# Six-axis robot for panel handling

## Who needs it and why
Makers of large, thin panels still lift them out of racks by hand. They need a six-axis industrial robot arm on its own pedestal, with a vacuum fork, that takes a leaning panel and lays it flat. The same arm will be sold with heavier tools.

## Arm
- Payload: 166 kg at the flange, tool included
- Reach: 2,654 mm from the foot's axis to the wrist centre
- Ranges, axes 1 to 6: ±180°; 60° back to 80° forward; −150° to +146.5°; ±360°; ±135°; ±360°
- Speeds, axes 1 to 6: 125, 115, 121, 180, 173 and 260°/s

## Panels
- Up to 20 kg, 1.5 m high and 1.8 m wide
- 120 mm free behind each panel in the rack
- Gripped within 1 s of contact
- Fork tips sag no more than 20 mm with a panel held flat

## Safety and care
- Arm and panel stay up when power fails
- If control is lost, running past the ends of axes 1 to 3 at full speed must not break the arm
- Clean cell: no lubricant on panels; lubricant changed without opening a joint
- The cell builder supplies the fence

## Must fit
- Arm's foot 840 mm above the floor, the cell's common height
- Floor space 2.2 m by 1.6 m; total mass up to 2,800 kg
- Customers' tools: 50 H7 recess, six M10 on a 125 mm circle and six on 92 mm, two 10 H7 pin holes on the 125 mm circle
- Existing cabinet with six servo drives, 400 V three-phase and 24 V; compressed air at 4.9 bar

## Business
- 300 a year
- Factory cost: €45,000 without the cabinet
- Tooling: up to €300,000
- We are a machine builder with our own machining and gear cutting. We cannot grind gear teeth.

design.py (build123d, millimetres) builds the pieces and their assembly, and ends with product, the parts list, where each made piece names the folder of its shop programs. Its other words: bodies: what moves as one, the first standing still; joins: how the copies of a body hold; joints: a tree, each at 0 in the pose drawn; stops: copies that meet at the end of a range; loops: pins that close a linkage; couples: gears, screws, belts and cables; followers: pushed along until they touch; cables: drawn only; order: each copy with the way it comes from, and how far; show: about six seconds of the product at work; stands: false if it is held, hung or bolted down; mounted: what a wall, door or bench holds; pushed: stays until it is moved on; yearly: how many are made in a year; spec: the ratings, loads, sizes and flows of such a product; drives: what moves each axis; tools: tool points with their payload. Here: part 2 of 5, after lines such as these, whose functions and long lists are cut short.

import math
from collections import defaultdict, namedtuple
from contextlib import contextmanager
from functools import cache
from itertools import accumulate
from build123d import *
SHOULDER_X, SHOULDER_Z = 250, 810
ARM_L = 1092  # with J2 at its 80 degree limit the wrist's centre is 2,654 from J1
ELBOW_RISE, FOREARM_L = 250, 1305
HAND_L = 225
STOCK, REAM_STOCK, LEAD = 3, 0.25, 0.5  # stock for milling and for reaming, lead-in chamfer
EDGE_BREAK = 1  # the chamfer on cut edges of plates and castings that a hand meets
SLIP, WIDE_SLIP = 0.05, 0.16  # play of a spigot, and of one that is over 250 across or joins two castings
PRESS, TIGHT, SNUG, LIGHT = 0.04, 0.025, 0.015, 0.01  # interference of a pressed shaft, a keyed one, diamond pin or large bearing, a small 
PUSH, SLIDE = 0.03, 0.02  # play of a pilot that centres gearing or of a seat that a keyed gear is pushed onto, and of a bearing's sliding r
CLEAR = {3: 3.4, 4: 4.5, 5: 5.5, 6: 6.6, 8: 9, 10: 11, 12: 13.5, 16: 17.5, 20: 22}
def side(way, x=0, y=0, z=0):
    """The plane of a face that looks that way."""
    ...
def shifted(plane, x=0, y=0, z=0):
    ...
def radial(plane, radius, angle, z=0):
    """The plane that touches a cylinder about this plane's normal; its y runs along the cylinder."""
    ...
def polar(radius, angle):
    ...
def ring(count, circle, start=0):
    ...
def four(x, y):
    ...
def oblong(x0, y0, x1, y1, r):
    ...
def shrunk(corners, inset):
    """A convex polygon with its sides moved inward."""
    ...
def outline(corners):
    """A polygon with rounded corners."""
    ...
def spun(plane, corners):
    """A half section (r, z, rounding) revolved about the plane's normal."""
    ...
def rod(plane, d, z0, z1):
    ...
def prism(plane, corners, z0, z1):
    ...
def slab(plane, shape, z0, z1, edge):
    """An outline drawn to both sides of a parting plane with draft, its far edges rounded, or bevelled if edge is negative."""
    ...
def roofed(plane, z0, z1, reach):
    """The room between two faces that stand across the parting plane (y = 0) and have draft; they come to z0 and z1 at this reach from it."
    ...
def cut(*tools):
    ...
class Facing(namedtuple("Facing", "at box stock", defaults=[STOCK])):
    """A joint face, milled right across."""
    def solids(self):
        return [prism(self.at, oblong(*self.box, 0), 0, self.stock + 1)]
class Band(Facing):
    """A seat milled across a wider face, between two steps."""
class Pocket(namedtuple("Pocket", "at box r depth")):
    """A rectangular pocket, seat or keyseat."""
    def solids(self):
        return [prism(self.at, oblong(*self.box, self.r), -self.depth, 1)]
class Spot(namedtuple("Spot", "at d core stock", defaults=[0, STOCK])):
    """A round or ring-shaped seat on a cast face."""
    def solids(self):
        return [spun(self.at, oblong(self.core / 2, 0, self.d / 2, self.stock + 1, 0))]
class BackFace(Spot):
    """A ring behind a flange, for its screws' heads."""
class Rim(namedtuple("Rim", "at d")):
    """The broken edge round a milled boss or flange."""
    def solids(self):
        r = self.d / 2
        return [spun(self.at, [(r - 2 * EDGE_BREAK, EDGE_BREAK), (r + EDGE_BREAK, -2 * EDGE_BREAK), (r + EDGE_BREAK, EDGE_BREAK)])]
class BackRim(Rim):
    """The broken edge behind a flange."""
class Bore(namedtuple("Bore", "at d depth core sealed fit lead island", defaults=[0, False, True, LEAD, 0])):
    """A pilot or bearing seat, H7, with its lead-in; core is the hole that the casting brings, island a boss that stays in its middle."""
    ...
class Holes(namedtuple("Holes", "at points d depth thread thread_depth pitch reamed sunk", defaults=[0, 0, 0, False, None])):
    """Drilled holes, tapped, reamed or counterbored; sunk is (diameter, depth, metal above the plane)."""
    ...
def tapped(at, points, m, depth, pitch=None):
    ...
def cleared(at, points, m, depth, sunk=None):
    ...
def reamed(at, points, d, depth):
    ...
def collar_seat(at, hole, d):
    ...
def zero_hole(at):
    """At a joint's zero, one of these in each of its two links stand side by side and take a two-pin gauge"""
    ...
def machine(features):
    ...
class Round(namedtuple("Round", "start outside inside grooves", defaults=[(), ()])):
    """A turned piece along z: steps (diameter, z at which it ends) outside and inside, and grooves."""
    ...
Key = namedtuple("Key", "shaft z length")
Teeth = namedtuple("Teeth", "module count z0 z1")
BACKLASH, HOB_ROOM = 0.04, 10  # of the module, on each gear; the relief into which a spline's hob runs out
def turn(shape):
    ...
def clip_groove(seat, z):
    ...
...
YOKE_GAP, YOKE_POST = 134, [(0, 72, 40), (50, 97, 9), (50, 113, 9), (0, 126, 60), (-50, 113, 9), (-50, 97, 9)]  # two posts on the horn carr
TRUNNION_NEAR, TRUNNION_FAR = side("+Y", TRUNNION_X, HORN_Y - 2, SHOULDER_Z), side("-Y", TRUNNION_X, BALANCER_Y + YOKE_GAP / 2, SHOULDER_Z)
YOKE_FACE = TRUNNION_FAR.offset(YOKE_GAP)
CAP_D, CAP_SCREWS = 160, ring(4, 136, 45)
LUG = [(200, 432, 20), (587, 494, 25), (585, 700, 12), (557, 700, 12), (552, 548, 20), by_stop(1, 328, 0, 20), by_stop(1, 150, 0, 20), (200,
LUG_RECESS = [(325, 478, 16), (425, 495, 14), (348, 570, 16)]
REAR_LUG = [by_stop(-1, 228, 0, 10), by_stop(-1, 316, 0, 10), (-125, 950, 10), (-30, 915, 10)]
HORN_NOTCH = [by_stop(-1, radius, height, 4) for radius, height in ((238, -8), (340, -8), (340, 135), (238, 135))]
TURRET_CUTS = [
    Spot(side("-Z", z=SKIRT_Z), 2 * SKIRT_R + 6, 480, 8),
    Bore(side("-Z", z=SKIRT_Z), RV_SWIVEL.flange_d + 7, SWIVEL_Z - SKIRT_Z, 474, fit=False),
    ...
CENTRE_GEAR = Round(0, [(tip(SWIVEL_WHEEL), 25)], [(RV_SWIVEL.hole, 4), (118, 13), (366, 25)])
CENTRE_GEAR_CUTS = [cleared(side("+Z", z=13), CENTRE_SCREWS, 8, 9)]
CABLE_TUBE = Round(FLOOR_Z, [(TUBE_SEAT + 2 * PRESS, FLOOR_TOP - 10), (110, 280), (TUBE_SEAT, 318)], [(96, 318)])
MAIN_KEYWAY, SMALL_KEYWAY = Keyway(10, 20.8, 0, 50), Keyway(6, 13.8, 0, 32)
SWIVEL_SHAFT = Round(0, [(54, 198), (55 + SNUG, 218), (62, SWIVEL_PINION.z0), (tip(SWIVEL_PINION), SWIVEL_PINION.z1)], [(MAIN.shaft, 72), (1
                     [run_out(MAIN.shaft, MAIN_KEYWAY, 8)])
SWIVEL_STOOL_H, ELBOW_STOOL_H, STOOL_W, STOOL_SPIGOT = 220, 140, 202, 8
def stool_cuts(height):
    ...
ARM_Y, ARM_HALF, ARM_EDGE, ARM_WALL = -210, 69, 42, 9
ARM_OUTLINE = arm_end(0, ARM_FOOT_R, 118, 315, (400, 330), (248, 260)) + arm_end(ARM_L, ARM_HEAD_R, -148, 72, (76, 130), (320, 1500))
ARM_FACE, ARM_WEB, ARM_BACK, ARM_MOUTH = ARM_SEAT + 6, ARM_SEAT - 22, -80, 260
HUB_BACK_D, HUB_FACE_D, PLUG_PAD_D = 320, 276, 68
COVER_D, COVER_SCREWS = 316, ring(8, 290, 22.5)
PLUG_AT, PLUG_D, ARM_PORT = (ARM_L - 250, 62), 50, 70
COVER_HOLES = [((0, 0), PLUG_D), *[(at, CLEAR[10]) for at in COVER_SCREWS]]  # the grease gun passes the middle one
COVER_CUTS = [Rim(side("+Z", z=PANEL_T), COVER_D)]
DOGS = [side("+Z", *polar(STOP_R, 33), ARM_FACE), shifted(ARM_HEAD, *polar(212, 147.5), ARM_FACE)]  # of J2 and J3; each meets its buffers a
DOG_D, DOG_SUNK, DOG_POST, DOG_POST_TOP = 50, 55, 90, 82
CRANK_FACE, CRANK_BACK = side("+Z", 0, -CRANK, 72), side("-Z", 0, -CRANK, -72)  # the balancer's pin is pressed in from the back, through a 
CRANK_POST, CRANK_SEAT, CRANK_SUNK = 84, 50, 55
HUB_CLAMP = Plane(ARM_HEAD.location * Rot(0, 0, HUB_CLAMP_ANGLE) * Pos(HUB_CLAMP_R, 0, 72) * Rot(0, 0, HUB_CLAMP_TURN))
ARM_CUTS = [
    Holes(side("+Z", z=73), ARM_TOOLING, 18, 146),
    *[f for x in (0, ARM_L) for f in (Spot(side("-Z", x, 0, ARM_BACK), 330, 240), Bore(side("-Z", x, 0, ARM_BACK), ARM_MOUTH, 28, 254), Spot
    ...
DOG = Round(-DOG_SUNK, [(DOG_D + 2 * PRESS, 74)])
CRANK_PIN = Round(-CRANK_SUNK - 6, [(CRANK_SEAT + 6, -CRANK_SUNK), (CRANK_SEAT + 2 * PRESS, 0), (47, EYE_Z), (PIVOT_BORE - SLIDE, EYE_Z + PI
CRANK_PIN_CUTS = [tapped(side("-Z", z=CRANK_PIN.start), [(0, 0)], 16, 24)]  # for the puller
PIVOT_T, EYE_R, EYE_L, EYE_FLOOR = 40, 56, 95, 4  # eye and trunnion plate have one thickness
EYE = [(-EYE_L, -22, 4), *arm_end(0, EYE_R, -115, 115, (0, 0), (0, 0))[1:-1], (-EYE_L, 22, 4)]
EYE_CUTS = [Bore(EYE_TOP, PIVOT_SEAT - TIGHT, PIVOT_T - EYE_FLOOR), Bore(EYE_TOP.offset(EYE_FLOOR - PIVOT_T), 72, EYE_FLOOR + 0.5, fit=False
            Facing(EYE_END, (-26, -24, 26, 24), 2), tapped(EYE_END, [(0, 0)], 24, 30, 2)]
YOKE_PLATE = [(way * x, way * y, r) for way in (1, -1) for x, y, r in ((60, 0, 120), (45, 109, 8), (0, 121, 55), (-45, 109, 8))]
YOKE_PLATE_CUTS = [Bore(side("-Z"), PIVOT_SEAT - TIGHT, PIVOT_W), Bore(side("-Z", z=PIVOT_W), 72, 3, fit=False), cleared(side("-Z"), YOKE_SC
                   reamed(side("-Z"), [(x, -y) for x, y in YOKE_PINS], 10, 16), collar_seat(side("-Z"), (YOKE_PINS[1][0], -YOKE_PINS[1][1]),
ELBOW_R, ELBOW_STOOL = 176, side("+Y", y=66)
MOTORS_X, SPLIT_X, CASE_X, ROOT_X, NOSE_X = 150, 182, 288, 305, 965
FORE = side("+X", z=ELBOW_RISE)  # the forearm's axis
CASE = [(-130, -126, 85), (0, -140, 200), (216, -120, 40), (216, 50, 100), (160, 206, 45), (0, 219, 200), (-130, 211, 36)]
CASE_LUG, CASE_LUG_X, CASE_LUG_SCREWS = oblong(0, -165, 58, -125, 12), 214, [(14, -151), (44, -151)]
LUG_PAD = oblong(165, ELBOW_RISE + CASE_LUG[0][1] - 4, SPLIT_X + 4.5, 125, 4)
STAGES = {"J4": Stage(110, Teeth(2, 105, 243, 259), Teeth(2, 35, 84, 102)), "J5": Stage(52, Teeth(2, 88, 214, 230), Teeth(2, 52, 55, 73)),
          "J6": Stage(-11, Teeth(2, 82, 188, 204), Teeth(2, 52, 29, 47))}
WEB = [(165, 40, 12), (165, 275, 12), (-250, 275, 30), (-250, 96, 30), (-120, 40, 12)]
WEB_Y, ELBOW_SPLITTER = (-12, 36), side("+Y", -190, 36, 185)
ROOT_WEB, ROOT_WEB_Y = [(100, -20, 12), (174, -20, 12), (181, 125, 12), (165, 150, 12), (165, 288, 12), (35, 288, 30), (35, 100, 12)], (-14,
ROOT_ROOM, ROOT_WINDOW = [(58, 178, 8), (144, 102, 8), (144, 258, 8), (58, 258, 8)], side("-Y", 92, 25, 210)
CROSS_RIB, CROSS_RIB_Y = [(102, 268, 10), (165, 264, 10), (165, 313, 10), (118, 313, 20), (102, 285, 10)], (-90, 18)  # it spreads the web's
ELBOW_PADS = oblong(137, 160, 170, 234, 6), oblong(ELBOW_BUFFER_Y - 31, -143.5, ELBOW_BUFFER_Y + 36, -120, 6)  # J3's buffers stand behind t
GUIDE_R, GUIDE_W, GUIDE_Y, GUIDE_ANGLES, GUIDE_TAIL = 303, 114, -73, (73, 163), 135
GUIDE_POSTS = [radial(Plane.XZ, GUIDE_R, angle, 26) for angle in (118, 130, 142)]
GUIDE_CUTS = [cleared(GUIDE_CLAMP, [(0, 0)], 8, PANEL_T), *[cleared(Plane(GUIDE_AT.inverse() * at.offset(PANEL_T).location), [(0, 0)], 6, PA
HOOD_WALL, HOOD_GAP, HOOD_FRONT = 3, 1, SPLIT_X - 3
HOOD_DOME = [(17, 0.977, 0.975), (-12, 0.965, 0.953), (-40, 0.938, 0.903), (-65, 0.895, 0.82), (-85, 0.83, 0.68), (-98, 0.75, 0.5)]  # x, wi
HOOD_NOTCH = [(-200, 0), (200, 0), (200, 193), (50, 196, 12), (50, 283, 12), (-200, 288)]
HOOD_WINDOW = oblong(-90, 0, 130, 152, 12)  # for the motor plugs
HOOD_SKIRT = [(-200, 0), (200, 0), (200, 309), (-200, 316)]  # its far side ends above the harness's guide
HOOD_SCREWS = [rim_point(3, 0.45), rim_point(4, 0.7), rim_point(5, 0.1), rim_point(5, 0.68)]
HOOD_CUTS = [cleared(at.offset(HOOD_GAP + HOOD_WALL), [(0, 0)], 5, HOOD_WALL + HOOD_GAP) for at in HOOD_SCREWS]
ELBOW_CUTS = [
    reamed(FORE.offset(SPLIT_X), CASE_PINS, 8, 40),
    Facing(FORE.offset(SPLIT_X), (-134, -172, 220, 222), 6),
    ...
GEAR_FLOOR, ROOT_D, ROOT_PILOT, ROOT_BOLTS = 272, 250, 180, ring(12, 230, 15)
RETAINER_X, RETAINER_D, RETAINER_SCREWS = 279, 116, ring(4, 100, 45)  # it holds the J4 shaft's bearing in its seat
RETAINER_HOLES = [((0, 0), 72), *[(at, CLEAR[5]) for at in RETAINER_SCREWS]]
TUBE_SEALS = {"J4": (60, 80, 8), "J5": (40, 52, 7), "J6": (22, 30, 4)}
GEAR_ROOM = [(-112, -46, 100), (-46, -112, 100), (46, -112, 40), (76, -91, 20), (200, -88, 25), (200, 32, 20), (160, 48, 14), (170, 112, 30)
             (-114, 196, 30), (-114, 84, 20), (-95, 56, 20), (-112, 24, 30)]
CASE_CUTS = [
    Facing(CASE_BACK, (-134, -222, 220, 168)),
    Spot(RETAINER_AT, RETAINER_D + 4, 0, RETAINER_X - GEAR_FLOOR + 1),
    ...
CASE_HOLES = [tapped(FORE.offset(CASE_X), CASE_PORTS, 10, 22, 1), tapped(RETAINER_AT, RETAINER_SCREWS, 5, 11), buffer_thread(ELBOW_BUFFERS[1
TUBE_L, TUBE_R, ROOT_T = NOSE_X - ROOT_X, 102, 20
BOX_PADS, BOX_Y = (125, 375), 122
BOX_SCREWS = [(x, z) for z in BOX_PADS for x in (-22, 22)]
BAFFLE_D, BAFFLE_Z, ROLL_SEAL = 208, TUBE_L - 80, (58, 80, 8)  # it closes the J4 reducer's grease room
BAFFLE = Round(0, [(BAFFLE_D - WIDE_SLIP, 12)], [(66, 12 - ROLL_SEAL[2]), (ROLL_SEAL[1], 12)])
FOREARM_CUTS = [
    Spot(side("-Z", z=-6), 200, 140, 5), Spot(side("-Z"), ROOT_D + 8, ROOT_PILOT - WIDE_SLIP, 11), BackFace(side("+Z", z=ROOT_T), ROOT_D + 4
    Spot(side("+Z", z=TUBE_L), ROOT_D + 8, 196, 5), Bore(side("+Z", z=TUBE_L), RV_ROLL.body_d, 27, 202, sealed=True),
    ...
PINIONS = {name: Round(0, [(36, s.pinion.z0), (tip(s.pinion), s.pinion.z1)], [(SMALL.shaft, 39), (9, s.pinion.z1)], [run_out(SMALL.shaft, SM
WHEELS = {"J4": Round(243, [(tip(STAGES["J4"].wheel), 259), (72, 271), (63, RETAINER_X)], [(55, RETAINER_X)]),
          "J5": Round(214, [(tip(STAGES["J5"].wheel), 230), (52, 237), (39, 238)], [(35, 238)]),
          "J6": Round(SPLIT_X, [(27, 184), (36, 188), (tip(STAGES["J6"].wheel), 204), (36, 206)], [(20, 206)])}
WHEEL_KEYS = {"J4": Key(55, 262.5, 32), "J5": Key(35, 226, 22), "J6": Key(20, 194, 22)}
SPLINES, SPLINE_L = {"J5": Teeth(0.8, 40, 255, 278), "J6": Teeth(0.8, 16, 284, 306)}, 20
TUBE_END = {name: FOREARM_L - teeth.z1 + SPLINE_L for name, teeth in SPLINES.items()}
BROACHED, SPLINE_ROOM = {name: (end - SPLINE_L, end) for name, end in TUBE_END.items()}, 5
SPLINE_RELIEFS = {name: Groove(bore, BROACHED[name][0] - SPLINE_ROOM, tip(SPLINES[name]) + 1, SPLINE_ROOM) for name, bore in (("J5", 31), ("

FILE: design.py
SEAL_X = {"J4": ROOT_X - 8, "J5": 889, "J6": TUBE_END["J6"] - 12}
SEAL_LANDS = {name: seal_land(seal, SEAL_X[name]) for name, seal in TUBE_SEALS.items()}
TUBES = {"J4": Round(238, [(55 - PUSH, RETAINER_X), (55 + SNUG, RETAINER_X + 13), (60, 880), (ROLL_SEAL[0], 932)], [(47 - LIGHT, 245), (43, SEAL_X["J5"]), (52, 932)], [clip_groove(55, 241), SEAL_LANDS["J4"]]),
         "J5": Round(209, [(35 - SLIDE, 245), (38.5, 247), (40, TUBE_END["J5"])], [(25, SEAL_X["J6"]), (30, SEAL_X["J6"] + 5), (31, TUBE_END["J5"])],
                     [clip_groove(35, 212.4), SPLINE_RELIEFS["J5"], SEAL_LANDS["J5"]]),
         "J6": Round(170, [(20 + LIGHT, 206), (22, TUBE_END["J6"])], [(12, TUBE_END["J6"])], [SPLINE_RELIEFS["J6"], SEAL_LANDS["J6"]])}
TUBE_CUTS = {name: [keyseat(key)] for name, key in WHEEL_KEYS.items()}
ROLL_SLOT = 8.1  # the sleeve's dog slides in with 0.07 a side, which is half a minute of arc at J4
TUBE_CUTS["J4"].append(Pocket(side("+X", ROLL_SEAL[0] / 2, 0, TUBES["J4"].outside[-1][1]), (-ROLL_SLOT / 2, -30, ROLL_SLOT / 2, 6), ROLL_SLOT / 2, 5))

# ---------------------------------------------------------------- wrist, about its centre
# Ahead of their reducers the J5 train carries 15 N m, 39 at the peak, and the J6 train 11 and 26.
WRIST_BACK = NOSE_X + RV_ROLL.out - FOREARM_L
WRIST_FLANGE_D, WRIST_FLANGE_T, HEAD_R, TONGUE = 206, 20, 68, 58
NECK_ROWS = [(-252, 71, 71, 2), (-225, 68, 62, 2.1), (-198, 62, 50, 2.45), (-170, 57, 43, 2.8), (-140, 55.5, 41, 2.95), (-110, 55, 41, 3), (-80, 54.6, 41, 3), (-50, 54.3, 41, 3), (-20, 54, 41, 3)]
WRIST_REAR, WRIST_RIM = side("-X", WRIST_BACK - 4), side("+X", WRIST_BACK + WRIST_FLANGE_T / 2)
ROLL_OUTLET = radial(WRIST_RIM, WRIST_FLANGE_D / 2, 225)
BEND_SEAL, PIVOT_FACE = (50, 80, 8), side("-Y", y=-TONGUE - 1)  # it runs on the quill, outside the support bearing
BEND_OUTLET, BEND_PIN = side("+X", HEAD_R + 1, -15), [(54, 0)]  # J5's grease leaves straight from the bevel room; a diamond pin clocks its reducer's carrier
NECK_SEAT, NECK_COVER, NECK_PORT, NECK_SCREWS = side("-Z", -192, 0, -43), oblong(-21, -21, 21, 21, 6), 16, four(15, 15)  # the port under it, for flushing the neck
WRIST_CUTS = [
    Spot(WRIST_REAR, WRIST_FLANGE_D + 6, 60, 5), Bore(WRIST_REAR, RV_ROLL.out_d, 4, 64), Bore(side("-X", WRIST_BACK), 72, 50, 64),
    BackFace(side("+X", WRIST_BACK + WRIST_FLANGE_T), WRIST_FLANGE_D + 4, 143, 5), cleared(side("-X", WRIST_BACK), RV_ROLL.out_bolts, 10, WRIST_FLANGE_T + 1),
    Rim(WRIST_REAR, WRIST_FLANGE_D), BackRim(side("+X", WRIST_BACK + WRIST_FLANGE_T), WRIST_FLANGE_D),
    Spot(side("+Y", y=TONGUE), 146, 50), Bore(side("+Y", y=TONGUE), 70, 42, 56), tapped(side("+Y", y=TONGUE), RV_BEND.out_bolts, 10, 19), reamed(side("+Y", y=TONGUE), BEND_PIN, 10, 17),
    collar_seat(side("+Y", y=TONGUE), BEND_PIN[0], 10),
    Spot(PIVOT_FACE, 146, 50, STOCK - 1), Bore(PIVOT_FACE, 80 - TIGHT, BEND_SEAL[2] + 16, 56),
    Pocket(NECK_SEAT.offset(16), (-22, -22, 30, 22), 6.5, 16), Bore(NECK_SEAT, NECK_PORT, 13, sealed=True, fit=False),
]
WRIST_HOLES = [tapped(ROLL_OUTLET, [(0, 0)], 10, 10, 1)._replace(depth=70), tapped(BEND_OUTLET, [(0, 0)], 10, 11, 1)._replace(depth=42),
               tapped(NECK_SEAT, NECK_SCREWS, 4, 8.2)._replace(depth=9.5), zero_hole(radial(WRIST_RIM, WRIST_FLANGE_D / 2, 270)), zero_hole(side("+Z", 0, -30, HEAD_R + 1))]
Mitre = namedtuple("Mitre", "module count face bore hub back shim_d key")  # back: the shoulder that it stands against, with a shim between that sets its backlash
BIG_MITRE, SMALL_MITRE, SHIM_T = Mitre(2, 30, 9, 35, 48, 46, 42, Key(35, 35.5, 18)), Mitre(2, 22, 10, 14, 22, 32, 18, Key(14, 23.5, 14)), 0.5
# z runs back from the wrist's centre, or out from a bevel pair's apex.
BEND_BEARINGS, TWIST_BEARINGS, QUILL_BEARINGS = (BIG_MITRE.back, 230), (SMALL_MITRE.back, 268), (SMALL_MITRE.back, 73)
MITRE_SEAT = (SMALL_MITRE.bore + LIGHT, SMALL_MITRE.back)
SLEEVE = Round(BIG_MITRE.back, [(62, -WRIST_BACK - 50), (72 + 2 * PRESS, -WRIST_BACK - 16), (68, -WRIST_BACK)], [(55 + SLIDE, 56), (49, BEND_BEARINGS[1]), (55 + SLIDE, -WRIST_BACK)])
SLEEVE_CUTS = [Holes(radial(Plane.XY, 34, angle, -WRIST_BACK - 9), [(0, 0)], 8, 8) for angle in range(45, 360, 90)]  # the J4 reducer's grease leaves through them
BEND_STUB = Round(25, [(35 + LIGHT, 56), (40, BEND_BEARINGS[1]), (35 + LIGHT, SPLINES["J5"].z0 - HOB_ROOM), (tip(SPLINES["J5"]), SPLINES["J5"].z1)],
                  [(24 - TIGHT, 44), (22, TWIST_BEARINGS[1]), (24 + SLIDE, SPLINES["J5"].z1)],
                  [clip_groove(35, BEND_BEARINGS[1] + 10), clip_groove(24, TWIST_BEARINGS[1] + 5), hob_relief(SPLINES["J5"])])
TWIST_STUB = Round(15, [MITRE_SEAT, (15 + LIGHT, 44), (18, TWIST_BEARINGS[1]), (15 + LIGHT, SPLINES["J6"].z0 - HOB_ROOM), (tip(SPLINES["J6"]), SPLINES["J6"].z1)], grooves=[hob_relief(SPLINES["J6"])])
CROSS_X, SIDE_Y, BRIDGE_Y, TWIST_X, HAND_R = 108, 79, 84, 165, 83
SIDE_GEAR = Teeth(1.5, 36, 86, 98)
GEAR_SHAFT = Round(15, [MITRE_SEAT, (15 + LIGHT, 84), (20, SIDE_GEAR.z0), (tip(SIDE_GEAR), SIDE_GEAR.z1)])
QUILL_D, QUILL_SCREWS = 50, [(0, -33.5), (0, 33.5)]
QUILL = Round(SMALL_MITRE.back, [(QUILL_D - SLIDE, SIDE_Y), (78, 84)], [(35 + SLIDE, 43), (30, QUILL_BEARINGS[1]), (35 + SLIDE, 84)])
QUILL_CUTS = [cleared(side("+Z", z=84), QUILL_SCREWS, 4, 5)]
# One screw clamps the idler's inner ring, its pin and the pin's collar to the wrist body.
IDLER_BEARING, IDLER_SPIGOT, IDLER_SUNK = 87.5, 16, 5
IDLER = Round(SIDE_GEAR.z0, [(tip(SIDE_GEAR), SIDE_GEAR.z1), (44, 101)], [(28, IDLER_BEARING), (32 - LIGHT, 101)], [clip_groove(32, IDLER_BEARING + 9)])
IDLER_PIN = Round(SIDE_Y - IDLER_SUNK + 0.5, [(IDLER_SPIGOT - SLIDE, SIDE_Y), (28, 85), (20, IDLER_BEARING), (15 - SLIDE, 96)], [(8.5, 96)])
SIDE_PLATE, SIDE_ROOM = oblong(-56, -56, CROSS_X + 50, 56, 50), oblong(-41, -41, CROSS_X + 41, 41, 40)
SIDE_SCREWS = [(-48, 0), (15, -47), (15, 47), (CROSS_X - 25, -47), (CROSS_X - 25, 47), (CROSS_X + 34, -31), (CROSS_X + 34, 31)]
SIDE_FACE, BRIDGE_FACE, TWIST_SEAT = side("-Y", y=-SIDE_Y), side("+Y", y=BRIDGE_Y), side("+X", TWIST_X)
WEDGE_X, BRIDGE_X = 62, 89  # the body's flanks clear the neck at both ends of J5's range, and its bridge the J5 reducer
CHEEK_SCREWS, CHEEK_PINS = [(151, -70), (122, -40), (122, 0), (122, 40), (151, 70)], [(137, -55), (137, 55)]
HAND_CUTS = [
    Facing(SIDE_FACE, (-60, -64, 172, 64), 6),
    Bore(SIDE_FACE, QUILL_D, 20, sealed=True), Bore(shifted(SIDE_FACE, CROSS_X), QUILL_D, 50), Bore(shifted(SIDE_FACE, CROSS_X, 0, -50), 49, 54, fit=False),
    Bore(shifted(SIDE_FACE, CROSS_X / 2), IDLER_SPIGOT, IDLER_SUNK), tapped(SIDE_FACE, [(CROSS_X / 2, 0)], 8, 21),
    tapped(SIDE_FACE, [(x + u, v) for x in (0, CROSS_X) for u, v in QUILL_SCREWS], 4, 10),
    tapped(SIDE_FACE, SIDE_SCREWS, 4, 10),
    Facing(BRIDGE_FACE, (BRIDGE_X - 3, -86, TWIST_X + 7, 86), 6), tapped(BRIDGE_FACE, CHEEK_SCREWS, 12, 27), reamed(BRIDGE_FACE, CHEEK_PINS, 12, 18),
    Facing(TWIST_SEAT, (-86, -86, 92, 86), 5), Bore(TWIST_SEAT, RV_TWIST.body_d, 16, sealed=True),
    Bore(TWIST_SEAT.offset(-16), 55 + SLIDE, 9), Bore(TWIST_SEAT.offset(-25), 48.5, 28, fit=False), tapped(TWIST_SEAT, RV_TWIST.case_bolts, 6, 17),
]
HAND_HOLES = [zero_hole(side("+Z", TWIST_X - 10, 0, HAND_R)), zero_hole(side("+Z", 0, 8 - SIDE_Y, SIDE_PLATE[2][1]))]
CHEEK_Y, CHEEK_T, CHEEK_CROWN = TONGUE + RV_BEND.out, 10, 36
CHEEK_SEAT, CHEEK_TOP, FOOT_TOP = side("-Y", y=CHEEK_Y), side("+Y", y=CHEEK_Y + CHEEK_T), side("+Y", y=CHEEK_Y + 18)
CHEEK_FOOT = [(108, WEDGE_X - 108, 8), (WEDGE_X + HAND_R, -HAND_R, 8), (TWIST_X, -HAND_R, 8), (TWIST_X, HAND_R, 8), (WEDGE_X + HAND_R, HAND_R, 8), (108, 108 - WEDGE_X, 8)]
CHEEK_CUTS = [
    Facing(side("-Y", y=BRIDGE_Y), (105, -86, TWIST_X + 3, 86)), Spot(CHEEK_SEAT, 214), Bore(CHEEK_SEAT, RV_BEND.body_d, 27, sealed=True),
    reamed(side("-Y", y=BRIDGE_Y), CHEEK_PINS, 12, 23), collar_seat(side("-Y", y=BRIDGE_Y), CHEEK_PINS[0], 12),
    cleared(CHEEK_TOP, RV_BEND.case_bolts, 8, CHEEK_T, (15, 0, 26)), cleared(FOOT_TOP, CHEEK_SCREWS, 12, FOOT_TOP.origin.Y - BRIDGE_Y, (25, 0, 3)),
    tapped(side("+Y", y=CHEEK_Y + CHEEK_CROWN), [(0, 0)], 10, 12, 1),
]
SIDE_COVER_H, SIDE_COVER_SUNK, GASKET_T, GASKET_GAP = 34, 8, 1, 0.8
SIDE_GREASE = [(CROSS_X, 0), (0, 0)]  # J6's inlet, and the side gears' outlet
SIDE_COVER_CUTS = [Facing(side("-Z"), (-60, -60, 162, 60)), cleared(side("+Z", z=SIDE_COVER_H), SIDE_SCREWS, 4, SIDE_COVER_H, (8, SIDE_COVER_SUNK, 0)),
                   tapped(side("+Z", z=SIDE_COVER_H), SIDE_GREASE, 10, 9, 1)]
FLANGE_D, FLANGE_PILOT = 142, 50  # this class of arm's own flange: recess 50 H7, six M10 on 125 and six on 92. Tools made for other flanges take an adapter, as the fork does its hub.
FLANGE_T, TWIST_OUTLET = HAND_L - TWIST_X - RV_TWIST.out, side("+Z", z=-13)
TOOL_BOLTS, TOOL_PINS = ring(6, 125), ring(2, 125, 30)
FLANGE = Round(-FLANGE_T - 3, [(FLANGE_D, 0)], [(RV_TWIST.out_d, -FLANGE_T), (0, -8), (FLANGE_PILOT, 0)])
FLANGE_CUTS = [cleared(Plane.XY, RV_TWIST.out_bolts, 12, FLANGE_T, (20, 13, 0)), tapped(Plane.XY, TOOL_BOLTS + ring(6, 92), 10, 15)._replace(depth=17.5), reamed(Plane.XY, TOOL_PINS, 10, 12),
               Bore(TWIST_OUTLET.offset(5), 24, 5, fit=False), tapped(TWIST_OUTLET, [(0, 0)], 10, 12, 1), zero_hole(radial(Plane.XY, FLANGE_D / 2, 90, -FLANGE_T / 2))]

# ---------------------------------------------------------------- fork: z out of the flange, x along the spine, cups toward -y
HUB_T, PLATE_T, RIB_T, RIB_X = 30, 15, 12, 150
HUB, HUB_BOLTS = Round(-6, [(FLANGE_PILOT - SLIP, 0), (188, HUB_T)], [(30, HUB_T)]), ring(12, 164, 15)
HUB_CUTS = [cleared(side("+Z", z=HUB_T), TOOL_BOLTS, 10, HUB_T, (18, 12, 0)), tapped(side("+Z", z=HUB_T), HUB_BOLTS, 10, HUB_T + 3), reamed(side("+Z", z=HUB_T), TOOL_PINS[:1], 10, HUB_T)]
SPINE, SPINE_WALL, SPINE_L, SPINE_Y, TUBE_CORNER = 80, 8, 1292, -150, 3
PLATE = [(-322, SPINE_Y - SPINE / 2, 5), (322, SPINE_Y - SPINE / 2, 5), (322, -52, 10), (166, 102, 10), (-166, 102, 10), (-322, -52, 10)]
SPINE_SCREWS = [(x, 20) for x in (-290, -90, -45, 0, 45, 90, 290)]
RIB, RIB_SCREWS = [(SPINE_Y + SPINE / 2, 0), (70, 0), (70, 12, 3), (SPINE_Y + SPINE / 2, SPINE - 2, 3)], (-80, 10)
RIB_CUTS = [tapped(side("-Y", z=RIB_T / 2), [(y, 0) for y in RIB_SCREWS], 6, 18)]
PLATE_CUTS = [cleared(side("+Z", z=PLATE_T), HUB_BOLTS, 10, PLATE_T), tapped(side("+Z", 0, SPINE_Y, PLATE_T), SPINE_SCREWS, 8, PLATE_T + 3),
              cleared(side("+Z", z=PLATE_T), [(x, y) for x in (-RIB_X, RIB_X) for y in RIB_SCREWS], 6, PLATE_T), Holes(side("+Z", z=PLATE_T), [(0, 0)], 25, PLATE_T + 1)]
BAR_W, BAR_H, BAR_WALL, BAR_L, BAR_PITCH = 80, 30, 2, 1900, 404
BAR_WEB, BAR_CHANNEL = 16, 6  # an extrusion of two cells; only the narrow channel in the web between them carries the vacuum
BAR_CELLS = [oblong(x, BAR_WALL - BAR_H / 2, x + (BAR_W - BAR_WEB) / 2 - BAR_WALL, BAR_H / 2 - BAR_WALL, 2) for x in (BAR_WALL - BAR_W / 2, BAR_WEB / 2)]
BAR_X = [BAR_PITCH * (k - 1.5) for k in range(4)]
BAR_SCREWS = four(22, 18)
CUP_Z, TEE_Z = [BAR_L - 40 - 390 * k for k in range(4)], [BAR_L - 130 - 450 * k for k in range(4)]
TIP_SCREWS, TIP_TONGUE, ROOT_TONGUE, PLUG_HEAD = [(x, 10) for x in (-30, -13, 13, 30)], 20, 70, 10
MANIFOLD_X, MANIFOLD_SCREWS = 365, [(-20, -25), (20, 25)]
SPACER_D, SPACER_L = 16, SPINE - SPINE_WALL  # the screws clamp the spine's near wall through these
SPACER = Round(0, [(SPACER_D, SPACER_L)], [(CLEAR[8], SPACER_L)])
RIVET_NUT_D, RIVET_NUT_L = 7, 14  # for M5
SPINE_CUTS = [tapped(side("+Z", MANIFOLD_X, 0, SPINE / 2), MANIFOLD_SCREWS, 5, SPINE_WALL + 3), Holes(side("+Z", z=SPINE / 2), SPINE_SCREWS, SPACER_D + 0.5, SPINE_WALL + 1),
              cleared(side("-Z", z=-SPINE / 2), [(x, -y) for x, y in SPINE_SCREWS], 8, SPINE_WALL),
              tapped(side("-Y", y=-SPINE / 2), [(x + u, v) for x in BAR_X for u, v in BAR_SCREWS], 8, SPINE_WALL + 3)]
BAR_PORTS = [(side("-Y", y=-BAR_H / 2), [(0, z) for z in CUP_Z]), (side("+Y", y=BAR_H / 2), [(0, -z) for z in TEE_Z])]
BAR_CUTS = [*[cleared(side(way, 0, y, SPINE / 2), BAR_SCREWS, 8, BAR_WALL) for way, y in (("+Y", BAR_H / 2), ("-Y", -BAR_H / 2))],
            *[tapped(at, points, 10, 10, 1)._replace(depth=BAR_H / 2) for at, points in BAR_PORTS],
            cleared(side("+Y", 0, BAR_H / 2, BAR_L), TIP_SCREWS, 4, BAR_WALL)]
BRACKET, BRACKET_T, BRACKET_Z = oblong(-200, -35, 38, 35, 6), 6, (520, 1690)
BRACKET_SCREWS, SENSOR_SCREWS, SENSOR_H = [(-20, 0), (20, 0)], [(-165, 0), (-105, 0)], 30
BRACKET_CUTS = [cleared(side("+Z", z=BRACKET_T), BRACKET_SCREWS, 5, BRACKET_T), tapped(side("+Z", z=BRACKET_T), SENSOR_SCREWS, 4, BRACKET_T + 2)]
TOP_BAR_CUTS = [*BAR_CUTS, *[Holes(side("+Y", 0, BAR_H / 2, z), BRACKET_SCREWS, RIVET_NUT_D, BAR_WALL + 1) for z in BRACKET_Z]]
TONGUE_Y = BAR_H / 2 - BAR_WALL - 0.1
PLUG_TONGUES, PLUG_CAP = [shrunk(cell, 0.1) for cell in BAR_CELLS], oblong(-BAR_W / 2, -BAR_H / 2, BAR_W / 2, BAR_H / 2, TUBE_CORNER)
TIP_PLUG_CUTS = [tapped(side("+Y", y=TONGUE_Y), TIP_SCREWS, 4, 10)]
ROOT_PLUG_CUTS = [cleared(side("+Y", 0, TONGUE_Y, -SPINE / 2), BAR_SCREWS, 8, 2 * TONGUE_Y)]

# ---------------------------------------------------------------- sheet boxes: a tray with tall ends, under a U-shaped lid
Case = namedtuple("Case", "length width height lip screws floor_holes floor_screw ports")
SHEET, BEND_R, NUT_SHANK, STANDOFF_SHANK = 2, 3, 6.4, 4.2
BOX_MIDDLE = sum(BOX_PADS) / 2
VALVE_SCREWS, BOARD_SCREWS = [(-60, 0), (60, 0)], four(70, 50)
VALVE_BOX = Case(420, 210, 160, 85, [(150, 68), (95, 42), (0, 50)], [(z - BOX_MIDDLE, x) for x, z in BOX_SCREWS], 8, [(-1, 40, 130), (1, 70, 35), (1, 0, 35), (1, -40, 35)])
APRON = [(-210, 0), (-210, -35), (-185, -65), (10, -65), (210, -5), (210, 0)]
BATTERY_BOX = Case(330, 330, 280, 40, [(110, 24)], four(115, 125), 8, [(-1, -70, 230)])  # wider than high, to clear the brake's ram
BATTERY_BOX_AT = (785, 55)
BOARD, BOARD_T, BOARD_PLUG, STANDOFF = oblong(-76, -56, 76, 56, 3), 1.6, (-68, 30), 10
CELLS = [(-2, 17.8 * (2.5 - k)) for k in range(6)]
CELL_PEGS = [(x + u, y + v) for x, y in CELLS for u, v in ((2.75, 6), (49.23, -6))]  # Keystone 2460 holders for AA cells
TOP_SEAT, TOP_EYEBOLTS = side("+Z", z=SEAT_T), [(x, y) for x in (sum(POST_X[:2]) / 2, sum(POST_X[2:]) / 2) for y in (-POST_Y, POST_Y)]  # threads for lifting
TOP_CUTS = [tapped(side("+Z", z=TOP_T), TOP_EYEBOLTS, 16, TOP_T + 4), Band(TOP_SEAT, (TOP[0][0] - 2, -SEAT_Y, TOP[2][0] + 2, SEAT_Y), TOP_T - SEAT_T),
            tapped(TOP_SEAT, BASE_BOLTS, 20, SEAT_T + 5), reamed(TOP_SEAT, BASE_PINS, 16, 19), tapped(shifted(TOP_SEAT, *BATTERY_BOX_AT), BATTERY_BOX.floor_holes, 8, 18)]


# ================================================================ castings: skin and rooms as cast, then the machining
@cache
def base_skin():
    parting = side("+Z", z=-STOCK)
    with BuildPart() as skin:
        add(slab(parting, BASE, 0, BASE_T + STOCK, 8))
        add(spun(Plane.XY, [(0, 20), (NECK_R + 45, 20), (NECK_R + 45, BASE_T - 2), (NECK_R + 2.5, BASE_T + 4, 30), (NECK_R, NECK_H, 4), (0, NECK_H)]))
        add(slab(parting, oblong(150, -TUNNEL_W / 2, BASE_X + 6, TUNNEL_W / 2, 8), 0, TUNNEL_H + STOCK, 5))
        skirt = spun(Plane.XY, [(0, NECK_H + 1), (SKIRT_R + 5, NECK_H + 1, 3), (SKIRT_R + 6, EAR_H + 5), (0, EAR_H + 5)])
        add([slab(parting, ear, 0, EAR_H + STOCK, 2) - skirt for ear in EARS])
        cut(spun(Plane.XY, [(0, 93), (70, 93, 2), (72, 86, 3), (118, 86, 4), (120, FLOOR_TOP, 2), (176, FLOOR_TOP), (177, FLOOR_TOP + STOCK), (195, FLOOR_TOP + STOCK), (197, 86, 5),
                            (NECK_R - 14, 86, 8), (NECK_R - 12, NECK_H + 5), (0, NECK_H + 5)]))
    return skin.part


@cache
def base_rooms():
    """One core makes the hollow foot, the room under the floor, the tunnel and the cable way."""
    parting, inside = side("+Z", z=-STOCK), TUNNEL_W / 2 - TUNNEL_WALL
    with BuildPart() as room:
        add(slab(parting, BASE_HOLLOW, -25, BASE_T - BASE_SKIN + STOCK, 6) - spun(parting, [(0, 0), (NECK_R, 0), (NECK_R + 2, 60), (0, 60)]))
        cut(*[slab(parting, ear, 0, BASE_T, 0).mirror(side("+Z", z=BASE_T / 2 - STOCK)) for ear in EARS])  # the stop's ears stand on solid ribs
        add(spun(Plane.XY, [(0, -9), (NECK_R - 14, -9), (NECK_R - 17, FLOOR_Z - STOCK, 10), (0, FLOOR_Z - STOCK)]))
        add(slab(parting.offset(-1), oblong(180, -inside + 4, 330, inside - 4, 10), 0, FLOOR_Z - 4, 6))
        add(slab(parting, oblong(NECK_R + 12, -inside, BASE_X + 40, inside, 10), -20, TUNNEL_H - ROOF_T + STOCK, 6))
        add(spun(Plane.XY, [(0, 55), (49, 55), (47.5, 110), (0, 110)]))
        for y in (-1, 1):  # drain notches
            add(slab(parting, oblong(-28, y * (BASE_Y - 30) - 25, 28, y * (BASE_Y - 30) + 25, 9), -12, 20, 8))
    return [room.part]


def make_base():
    with BuildPart() as part:
        add(base_skin())
        cut(*base_rooms())
        machine(BASE_CUTS)
    return part.part


def haunch(inset):
    """The column's spreading foot, or with an inset the room in it."""
    return Solid.make_loft([Pos(0, 0, z) * outline(shrunk(corners, inset)).outer_wire() for z, corners in HAUNCH], True)


@cache
def turret_skin():
    recess = lambda corners, depth, edge: slab(side("+Y", y=-80), [(x, -z, r) for x, z, r in corners], 0, depth, edge)
    with BuildPart() as skin:
        add(spun(Plane.XY, [(0, 130), (SKIRT_R, 130), (SKIRT_R, 222), (DRUM_R, 244, 14), (DRUM_R, DECK_Z + 8, 22), (0, DECK_Z + 8)]) & roofed(Plane.XY, SKIRT_Z - 0.4, DECK_Z + 2, DRUM_R))
        add(slab(Plane.XZ, oblong(-268, 212, -40, DECK_Z + 10, 24), -294, 0, 14))
        add(slab(Plane.XZ, COLUMN, -COLUMN_Y, -BACK_Y - 4, 32))
        add(haunch(0))
        add(slab(Plane.XZ, SWIVEL_LUG, -SWIVEL_LUG_Y, 0, 2))
        add(spun(SHOULDER, [(0, BACK_Y), (BARREL_R - 4, BACK_Y), (BARREL_R - 1.5, BACK_Y + 3), (BARREL_R, 0), (BARREL_R - 4.6, BARREL_Y, 5), (0, BARREL_Y)]))
        add(slab(Plane.XZ, HORN, -HORN_Y, -BACK_Y - 8, 22))
        cut(recess(HORN_NOTCH, 68, 0))
        add(slab(Plane.XZ, LUG, -14, 78, 6))
        add(slab(Plane.XZ, REAR_LUG, -7, 78, 6))
        add([slab(side("-Y", TRUNNION_X, 0, SHOULDER_Z), [(x, way * z, r) for x, z, r in YOKE_POST], -10, STOCK - YOKE_FACE.origin.Y, 2) for way in (1, -1)])
        cut(recess(LUG_RECESS, 74, 8))
        cut(spun(SHOULDER, [(0, 130 + STOCK), (163, 130 + STOCK), (167, 127), (170, 54), (178, 46), (BARREL_R - 27, 46), (BARREL_R - 19, 54), (BARREL_R - 15.5, BARREL_Y + 1), (0, BARREL_Y + 1)]))
    return skin.part

@cache
def turret_rooms():
    """The gear room, the shoulder's grease room, the trunnion's passage, and the hollows of column and horn."""
    gears = spun(Plane.XY, [(0, 120), (242, 120), (242, SWIVEL_Z - STOCK), (201, SWIVEL_Z - STOCK), (201, 222), (245, 222), (245, ROOF_Z, 12), (90, ROOF_Z),
                            (78, 284), (57, 284), (57, 340), (0, 340)]) + rod(STOOL_AT, 122, -68, 40)
    grease = spun(SHOULDER, [(0, -95), (BARREL_R - 13.5, -95), (BARREL_R - 12.5, BACK_Y), (BARREL_R - 15, 7), (BARREL_R - 22, 14), (180, 14), (173, 7), (171, REDUCER_Y - STOCK),
                             (138, REDUCER_Y - STOCK), (138, 22), (157, 36), (155, 104), (148, 111), (61, 111), (61, 165), (0, 165)])
    gears -= [rod(shifted(STOOL_AT, *at), 46, -35, 0) for at in MAIN.bolts]  # bosses behind the motors' screws
    grease -= [rod(shifted(SHOULDER_MOTOR, *at), 32, -35, 0) for at in MAIN.bolts]
    passage = spun(side("+Y", TRUNNION_X, 0, SHOULDER_Z), [(0, -90), (35, -90), (35, -10), (49, 4), (49, HORN_Y + 30), (0, HORN_Y + 30)])
    barrel, prints = rod(SHOULDER, 2 * BARREL_R - 2, -200, 200), lambda pair: [rod(side(p.way, p.x, 0, p.z), p.d, 10, p.reach) for p in pair]
    column = slab(Plane.XZ, COLUMN_ROOM, IRON_WALL - COLUMN_Y, -BACK_Y - 4 - IRON_WALL, 21) + (haunch(IRON_WALL + 1) & rod(Plane.XY, 2 * DRUM_R + 100, DECK_Z + 10, 600)) - barrel + prints(COLUMN_PRINTS)
    horn = slab(Plane.XZ, HORN_ROOM, IRON_WALL - HORN_Y, -BACK_Y - 8 - IRON_WALL, 11) - barrel - rod(TRUNNION_NEAR, 156, -200, 20) + prints(HORN_PRINTS)
    return [gears, grease, passage, column, horn]


def make_turret():
    with BuildPart() as part:
        add(turret_skin())
        cut(*turret_rooms())
        machine(TURRET_CUTS)
    return part.part


@cache
def stool_skin(height):
    with BuildPart() as skin:
        add(slab(side("+Z", z=-STOCK), oblong(-STOOL_W / 2, -STOOL_W / 2, STOOL_W / 2, STOOL_W / 2, 28), 0, height + 2 * STOCK, 0))
        add(spun(Plane.XY, [(0, -STOOL_SPIGOT - STOCK), (68, -STOOL_SPIGOT - STOCK), (70, -STOCK), (0, -STOCK)]))
    return skin.part


def stool_rooms(height):
    return [spun(Plane.XY, [(0, -40), (40, -40), (40, 18), (86, 18, 12), (84, height - 20, 12), (61, height - 20), (61, height + 35), (0, height + 35)])]


def stool(height):
    with BuildPart() as part:
        add(stool_skin(height))
        cut(*stool_rooms(height))
        machine(stool_cuts(height))
    return part.part


def make_j1_motor_stool():
    return stool(SWIVEL_STOOL_H)


def make_j3_motor_stool():
    return stool(ELBOW_STOOL_H)


@cache
def arm_skin():
    top, back = ARM_FACE + STOCK, ARM_BACK - STOCK
    with BuildPart() as skin:
        add(slab(Plane.XY, ARM_OUTLINE, -ARM_HALF, ARM_HALF, ARM_EDGE))
        for x in (0, ARM_L):
            add(spun(side("+Z", x), [(0, back), (HUB_BACK_D / 2, back), (163, -20), (160, 62), (140, 82), (HUB_FACE_D / 2, top), (0, top)]))
        add([spun(at, [(0, -76), (DOG_POST / 2, -76), (DOG_POST_TOP / 2, STOCK), (0, STOCK)]) for at in DOGS])
        add(spun(side("+Z", 0, -CRANK), [(0, CRANK_BACK.origin.Z), (CRANK_POST / 2, CRANK_BACK.origin.Z, 3), (CRANK_POST / 2 + 2, 0), (CRANK_POST / 2, CRANK_FACE.origin.Z + STOCK), (0, CRANK_FACE.origin.Z + STOCK)]))
        add(spun(HUB_CLAMP, [(0, -10), (18, -10), (12, STOCK), (0, STOCK)]))
        add(spun(side("+Z", *PLUG_AT), [(0, 40), (44, 40), (PLUG_PAD_D / 2, 72 + STOCK), (0, 72 + STOCK)]))
    return skin.part


@cache
def arm_rooms():
    with BuildPart() as room:
        add(slab(Plane.XY, Face(outline(ARM_OUTLINE).outer_wire().offset_2d(-ARM_WALL)), ARM_WALL - ARM_HALF, ARM_HALF - ARM_WALL, -25))
        for x in (0, ARM_L):
            cut(spun(side("+Z", x), [(0, -90), (164, -90), (158, -53), (0, -53)]))
            add(spun(side("+Z", x), [(0, -125), (127.5, -125), (127.5, 0), (125, ARM_WEB - STOCK - 6), (119, ARM_WEB - STOCK), (0, ARM_WEB - STOCK)]))
        cut(*[rod(at.offset(-ARM_FACE), DOG_POST - 10, -ARM_HALF, ARM_HALF) for at in DOGS])  # a post under each dog ties both walls together
        cut(rod(side("+Z", 0, -CRANK), CRANK_POST, -ARM_HALF, ARM_HALF))
        add(rod(side("+X"), ARM_PORT, -290, -150))  # the harness's ways in and out
        add(rod(side("+X"), ARM_PORT, ARM_L + 135, ARM_L + 240))
    return [room.part]


def make_lower_arm():
    with BuildPart() as part:
        add(arm_skin())
        cut(*arm_rooms())
        machine(ARM_CUTS)
    return part.part


@cache
def elbow_skin():
    wedge = [(MOTORS_X - 7, 0), (MOTORS_X - 1, -230), (SPLIT_X + 1.5, -230), (SPLIT_X + 5.8, 0), (SPLIT_X + 1.5, 230), (MOTORS_X - 1, 230)]
    seat = ELBOW_STOOL.origin.Y + STOCK
    with BuildPart() as skin:
        add(prism(FORE, CASE, MOTORS_X - 10, SPLIT_X + 10) & prism(Plane.XY, wedge, 0, 500))
        add(spun(side("+Y"), [(0, REDUCER_Y - STOCK), (ELBOW_R - 1, REDUCER_Y - STOCK), (ELBOW_R, 0), (ELBOW_R - 1.2, 42, 14), (138, seat), (0, seat)]))
        add(slab(Plane.XZ, WEB, -WEB_Y[1], -WEB_Y[0], 8))
        add(slab(Plane.XZ, ROOT_WEB, -ROOT_WEB_Y[1], -ROOT_WEB_Y[0], 6))
        add(slab(Plane.XZ, CROSS_RIB, -CROSS_RIB_Y[1], -CROSS_RIB_Y[0], 8))
        add(slab(Plane.XZ, ELBOW_PADS[0], 0, ELBOW_BUFFER.d / 2 - ELBOW_BUFFER_Y, 3))
        add(slab(Plane.XZ, LUG_PAD, -CASE_LUG[1][0], 0, 2))
        add([spun(side("-Y", *at.offset(-11).origin), [(0, -20), (11.3, -20), (10.4, 12, 2), (0, 12)]) for at in GUIDE_POSTS])
    return skin.part


def elbow_rooms():
    return [spun(side("+Y"), [(0, -50), (138, -50), (138, 34), (61, 34), (61, 103), (0, 103)]), slab(Plane.XZ.offset(-ROOT_WINDOW.origin.Y), ROOT_ROOM, -14, 14, 6) + rod(ROOT_WINDOW, 40, 0, 80)]


def make_elbow_housing():
    with BuildPart() as part:
        add(elbow_skin())
        cut(*elbow_rooms())
        machine(ELBOW_CUTS)
    return part.part


@cache
def gear_case_skin():
    parting = FORE.offset(SPLIT_X - STOCK)
    with BuildPart() as skin:
        add(slab(parting, CASE, 0, CASE_X - SPLIT_X + STOCK, 24))
        add(slab(parting, ELBOW_PADS[1], 0, ELBOW_BUFFER.d + 2 * STOCK, 3))
        add(slab(parting, CASE_LUG, 0, CASE_LUG_X - SPLIT_X + 2 * STOCK, 3))
        add(spun(FORE, [(0, 255), (ROOT_D / 2 + 1.4, 255), (ROOT_D / 2, ROOT_X + STOCK), (0, ROOT_X + STOCK)]))
    return skin.part


def gear_case_rooms():
    return [slab(FORE.offset(SPLIT_X - STOCK), GEAR_ROOM, -30, GEAR_FLOOR - SPLIT_X + STOCK - 1, 6)]


def make_gear_case():
    with BuildPart() as part:
        add(gear_case_skin())
        cut(*gear_case_rooms())
        machine(CASE_CUTS + CASE_HOLES)
    return part.part


def hood_body(grown, front):
    """The housing's outline, grown, drawn back and closed in a dome."""
    rim = outline(CASE).outer_wire().offset_2d(grown)
    scaled = lambda wide, high: rim.transform_geometry(Matrix([[wide, 0, 0, 10 * (1 - wide)], [0, high, 0, 50 * (1 - high)], [0, 0, 1, 0], [0, 0, 0, 1]]))
    straight = [(front + (HOOD_DOME[0][0] - front) * k / 6, 1 - 0.0035 * k, 1 - 0.0035 * k) for k in range(6)]
    return Solid.make_loft([FORE.offset(x - grown * min(3 * (1 - high), 1)) * scaled(wide, high) for x, wide, high in straight + HOOD_DOME])


def hood_outside():
    return hood_body(HOOD_GAP + HOOD_WALL, HOOD_FRONT)


def hood_inside():
    """A pad under each screw lies on the housing's rim."""
    return hood_body(HOOD_GAP, HOOD_FRONT + 1).cut(*[prism(Plane(at.location * Pos(0, 0, 0.3) * Rot(0, -0.7, 0)), [(-90, -10), (8, -8), (8, 8), (-90, 10)], 0, 3) for at in HOOD_SCREWS])


def hood_openings():
    return [prism(Plane.XZ, HOOD_NOTCH, -300, 300), prism(Plane.XZ, HOOD_SKIRT, 0, 300), slab(FORE.offset(-120), HOOD_WINDOW, 0, 60, 0)]


def make_motor_hood():
    with BuildPart() as part:
        add(hood_outside())
        cut(hood_inside())
        cut(*hood_openings())
        machine(HOOD_CUTS)
    return part.part


@cache
def forearm_skin():
    r = ROOT_D / 2
    with BuildPart() as skin:
        add(spun(Plane.XY, [(0, 0), (TUBE_R, 0), (TUBE_R, 520, 300), (r, TUBE_L - 45, 60), (r, TUBE_L + 9), (0, TUBE_L + 9)]) & roofed(Plane.XY, -8, TUBE_L + 2, r))
        add(rod(Plane.XY, ROOT_D, -20, 40) & roofed(Plane.XY, -8, ROOT_T + 2, r))
        for z in BOX_PADS:
            add(spun(side("+Y", z=z), [(0, 80), (48, 80), (38, BOX_Y + STOCK), (0, BOX_Y + STOCK)]))
    return skin.part


def forearm_rooms():
    return [spun(Plane.XY, [(0, -70), (78, -70), (78, 20, 10), (TUBE_R - 10, 50, 30), (TUBE_R - 10, 520, 200), (102, TUBE_L - 70, 60), (102, TUBE_L + 70), (0, TUBE_L + 70)])]


def make_forearm():
    with BuildPart() as part:
        add(forearm_skin())
        cut(*forearm_rooms())
        machine(FOREARM_CUTS)
    return part.part


@cache
def wrist_skin():
    r, front, y = WRIST_FLANGE_D / 2, WRIST_BACK + WRIST_FLANGE_T, TONGUE + STOCK
    with BuildPart() as skin:
        add(sculpted(NECK_ROWS))
        add(slab(shifted(Plane.XZ, NECK_SEAT.origin.X, NECK_SEAT.origin.Z), oblong(-22, -STOCK, 22, 12, 2), -21.5, 21.5, 0))
        add(rod(side("+X"), 2 * r, WRIST_BACK - 20, front + 20) & roofed(side("+X").rotated((90, 0, 0)), WRIST_BACK - 6, front + 2, r))
        add(spun(side("+Y"), [(0, -y), (HEAD_R, -y, 6), (HEAD_R + 1.6, 0), (HEAD_R, y, 6), (0, y)]))
    return skin.part


def wrist_rooms():
    return [rod(side("+X"), 66, WRIST_BACK - 60, -8) + rod(side("+Y"), 58, -90, 90)]


def make_wrist_housing():
    with BuildPart() as part:
        add(wrist_skin())
        cut(*wrist_rooms())
        machine(WRIST_CUTS + WRIST_HOLES)
    return part.part


@cache
def hand_skin():
    between = lambda y0, y1, lean: prism(side("+X"), [(y0, 0), (y0 + lean, -90), (y1 - lean, -90), (y1, 0), (y1 - lean, 90), (y0 + lean, 90)], -70, 180)
    section = [(-HAND_R, HAND_R, HAND_R), (-HAND_R, -HAND_R, HAND_R), (BRIDGE_Y + 2.3, -HAND_R), (BRIDGE_Y + 4.5, 0), (BRIDGE_Y + 2.3, HAND_R)]
    with BuildPart() as skin:
        add(prism(side("+X"), section, 0, 180) & prism(Plane.XZ, [(WEDGE_X, 0, 32), (190, WEDGE_X - 190), (190, 190 - WEDGE_X)], -100, 100) & roofed(side("+X"), 0, TWIST_X + 2, HAND_R))
        cut(between(TONGUE + 3, 120, -2.4) & prism(Plane.XZ, [(0, -90), (BRIDGE_X + 2.4, -90), (BRIDGE_X, 0), (BRIDGE_X + 2.4, 90), (0, 90)], -100, 0))
        add(prism(Plane.XZ, SIDE_PLATE, 0, 90) & between(-SIDE_Y - 4.5, -TONGUE - 3, 2.4))
    return skin.part


def hand_rooms():
    recess = spun(side("+X"), [(0, 116), (22, 116), (22, 152), (60, 152), (60, 200), (0, 200)])
    return [recess + rod(side("-Y", CROSS_X), 41, -21, 110)]


def make_wrist_body():
    with BuildPart() as part:
        add(hand_skin())
        cut(*hand_rooms())
        machine(HAND_CUTS + HAND_HOLES)
    return part.part


@cache
def cheek_skin():
    parting = side("+Y", y=CHEEK_Y - STOCK)
    with BuildPart() as skin:
        add(spun(parting, [(0, 0), (105, 0), (104, 24, 8), (84, CHEEK_CROWN + STOCK, 14), (0, CHEEK_CROWN + STOCK)]))
        add(slab(parting, oblong(40, -HAND_R, TWIST_X, HAND_R, 8), 0, 23, 3))
        add(slab(parting, CHEEK_FOOT, BRIDGE_Y - CHEEK_Y, 0, 0))
    return skin.part


def make_wrist_cheek():
    with BuildPart() as part:
        add(cheek_skin())
        machine(CHEEK_CUTS)
    return part.part


@cache
def side_cover_skin():
    parting = side("+Z", z=-STOCK)
    with BuildPart() as skin:
        add(slab(parting, SIDE_PLATE, 0, SIDE_COVER_H + STOCK, 5))
    return skin.part


def side_cover_rooms():
    return [slab(side("+Z", z=-STOCK), SIDE_ROOM, -15, SIDE_COVER_H - 3, 4) + rod(side("+Z", CROSS_X / 2), 24, 0, SIDE_COVER_H - 4)]


def make_wrist_cover():
    with BuildPart() as part:
        add(side_cover_skin())
        cut(*side_cover_rooms())
        machine(SIDE_COVER_CUTS)
    return part.part


# ================================================================ pedestal
def box_section(w, h, wall, r):
    """A rectangular hollow section."""
    return outline(oblong(-w / 2, -h / 2, w / 2, h / 2, r)) - outline(oblong(wall - w / 2, wall - h / 2, w / 2 - wall, h / 2 - wall, max(r - wall, 0)))


def make_pedestal_top():
    with BuildPart() as part:
        extrude(outline(TOP), TOP_T)
        chamfer(part.edges().group_by(Axis.Z)[0], EDGE_BREAK)
        chamfer(part.edges().group_by(Axis.Z)[-1], TOP_CHAMFER)
        machine(TOP_CUTS)
    return part.part


def make_post():
    with BuildPart() as part:
        extrude(box_section(POST, POST, POST_WALL, POST_R), POST_L, (0, 0, 1))
        machine(POST_CUTS)
    return part.part


def sill(length):
    """A side of the mitred floor frame; +y is the frame's inside."""
    with BuildPart() as part:
        extrude(Plane.YZ * box_section(SILL_W, SILL_H, POST_WALL, POST_R), length, both=True)
        for way in (-1, 1):
            split(bisect_by=Plane((way * length / 2, 0, 0), z_dir=(-way, -1, 0)))
        machine(SILL_CUTS)
    return part.part


def make_long_sill():
    return sill(LONG_SILL)


def make_cross_sill():
    return sill(CROSS_SILL)


def make_foot():
    with BuildPart() as part:
        extrude(outline(FOOT), FOOT_T)
        machine(FOOT_CUTS)
    return part.part


# ================================================================ base and swivel drive
def plate(shape, thickness, holes, features=()):
    """A flat blank with round holes ((x, y), d)."""
    with BuildPart() as part:
        with BuildSketch():
            add(shape)
            for at, d in holes:
                with Locations(at):
                    Circle(d / 2, mode=Mode.SUBTRACT)
        extrude(amount=thickness)
        machine(features)
    return part.part


def make_connector_panel():
    return plate(outline(PANEL), PANEL_T, PANEL_CUTOUTS)


def turned(shape, features=(), teeth=None, way=None):
    """A piece off the lathe, with its teeth, keyway, and what mill and drill add."""
    with BuildPart() as part:
        turn(shape)
        if teeth:
            cut(tooth_gaps(teeth))
        if way:
            cut(keyway(way))
        machine(features)
    return part.part


def make_cable_tube():
    return turned(CABLE_TUBE)


def make_stop_rod():
    return turned(STOP_ROD)


def make_stop_slider():
    with BuildPart() as part:
        extrude(outline(SLIDER), SLIDER_H)
        extrude(outline(SLIDER_NOSE), SLIDER_H + NOSE_H)
        machine(SLIDER_CUTS)
    return part.part


def make_centre_gear():
    return turned(CENTRE_GEAR, CENTRE_GEAR_CUTS, SWIVEL_WHEEL)


def make_j1_pinion():
    return turned(SWIVEL_SHAFT, teeth=SWIVEL_PINION, way=MAIN_KEYWAY)


# ================================================================ lower arm and balancer
def make_arm_cover():
    return plate(Face(Wire.make_circle(COVER_D / 2)), PANEL_T, COVER_HOLES, COVER_CUTS)


def make_harness_guide():
    """A strip with a straight tail along -x, rolled up through a quarter turn."""
    r = GUIDE_R + PANEL_T
    with BuildPart() as part:
        extrude(Plane.XZ * outline([(-GUIDE_TAIL, 0), (r, 0, r), (r, r), (GUIDE_R, r), (GUIDE_R, PANEL_T, GUIDE_R), (-GUIDE_TAIL, PANEL_T)]), GUIDE_W / 2, both=True)
        machine(GUIDE_CUTS)
    return part.part


def make_trunnion_cap():
    return plate(Face(Wire.make_circle(CAP_D / 2)), PANEL_T, [(at, CLEAR[6]) for at in CAP_SCREWS])


def make_stop_dog():
    return turned(DOG)


def make_crank_pin():
    return turned(CRANK_PIN, CRANK_PIN_CUTS)


def make_balancer_eye():
    with BuildPart() as part:
        extrude(outline(EYE), PIVOT_T)
        machine(EYE_CUTS)
    return part.part


def make_trunnion_plate():
    with BuildPart() as part:
        extrude(outline(YOKE_PLATE), PIVOT_T)
        machine(YOKE_PLATE_CUTS)
    return part.part


def balancer_line(lean):
    """From the trunnion to the crank pin, forward and up."""
    back, up = polar(CRANK, lean)
    return SHOULDER_X - back - TRUNNION_X, up


# ================================================================ wrist drives
def wheel_keyway(name):
    return hub_keyway(WHEEL_KEYS[name].shaft, WHEELS[name].start, WHEELS[name].outside[-1][1])


def pinion(name):
    return turned(PINIONS[name], teeth=STAGES[name].pinion, way=SMALL_KEYWAY)


def wheel(name):
    return turned(WHEELS[name], teeth=STAGES[name].wheel, way=wheel_keyway(name))


def splined_tube(name):
    with BuildPart() as part:
        turn(TUBES[name])
        cut(prism(Plane.XY, spline_bore(SPLINES[name]), *BROACHED[name]))
        machine(TUBE_CUTS[name])
    return part.part


def make_bearing_retainer():
    return plate(Face(Wire.make_circle(RETAINER_D / 2)), PANEL_T, RETAINER_HOLES)


def make_j4_pinion():
    return pinion("J4")


def make_j4_gear():
    return wheel("J4")


def make_j4_drive_shaft():
    return turned(TUBES["J4"], TUBE_CUTS["J4"])


def make_j5_pinion():
    return pinion("J5")


def make_j5_gear():
    return wheel("J5")


def make_j5_drive_shaft():
    return splined_tube("J5")


def make_j6_pinion():
    return pinion("J6")


def make_j6_gear():
    return wheel("J6")


def make_j6_drive_shaft():
    return splined_tube("J6")


def make_grease_baffle():
    return turned(BAFFLE)


def make_bearing_sleeve():
    return turned(SLEEVE, SLEEVE_CUTS)


def make_j5_bevel_shaft():
    return turned(BEND_STUB, [keyseat(BIG_MITRE.key)], SPLINES["J5"])


def make_j6_bevel_shaft():
    return turned(TWIST_STUB, [keyseat(SMALL_MITRE.key)], SPLINES["J6"])


def make_gear_shaft():
    return turned(GEAR_SHAFT, [keyseat(SMALL_MITRE.key)], SIDE_GEAR)


def make_quill():
    return turned(QUILL, QUILL_CUTS)


def make_idler_gear():
    return turned(IDLER, teeth=SIDE_GEAR)


def make_idler_pin():
    return turned(IDLER_PIN)


def make_neck_cover():
    return plate(outline(NECK_COVER), PANEL_T, [(at, CLEAR[4]) for at in NECK_SCREWS])


def make_wrist_gasket():
    return plate(outline(SIDE_PLATE) - outline(SIDE_ROOM), GASKET_T, [(at, CLEAR[4]) for at in SIDE_SCREWS])

def make_tool_flange():
    return turned(FLANGE, FLANGE_CUTS)


# ================================================================ fork
def make_fork_hub():
    return turned(HUB, HUB_CUTS)


def make_fork_plate():
    with BuildPart() as part:
        extrude(outline(PLATE), PLATE_T)
        chamfer(part.edges().filter_by(Plane.XY), EDGE_BREAK)
        machine(PLATE_CUTS)
    return part.part


def make_fork_rib():
    with BuildPart() as part:
        extrude(outline(RIB), RIB_T)
        machine(RIB_CUTS)
    return part.part


def make_fork_spine():
    with BuildPart() as part:
        extrude(Plane.YZ * box_section(SPINE, SPINE, SPINE_WALL, TUBE_CORNER), SPINE_L / 2, both=True)
        machine(SPINE_CUTS)
    return part.part


def make_spine_spacer():
    return turned(SPACER)


def fork_bar(features):
    """The plugs that are bonded into its ends close the vacuum channel."""
    with BuildPart() as part:
        with BuildSketch():
            add(outline(PLUG_CAP))
            cut(*map(outline, BAR_CELLS))
            Circle(BAR_CHANNEL / 2, mode=Mode.SUBTRACT)
        extrude(amount=BAR_L)
        machine(features)
    return part.part


def make_fork_bar():
    return fork_bar(BAR_CUTS)


def make_top_bar():
    return fork_bar(TOP_BAR_CUTS)


def make_sensor_bracket():
    with BuildPart() as part:
        extrude(outline(BRACKET), BRACKET_T)
        machine(BRACKET_CUTS)
    return part.part
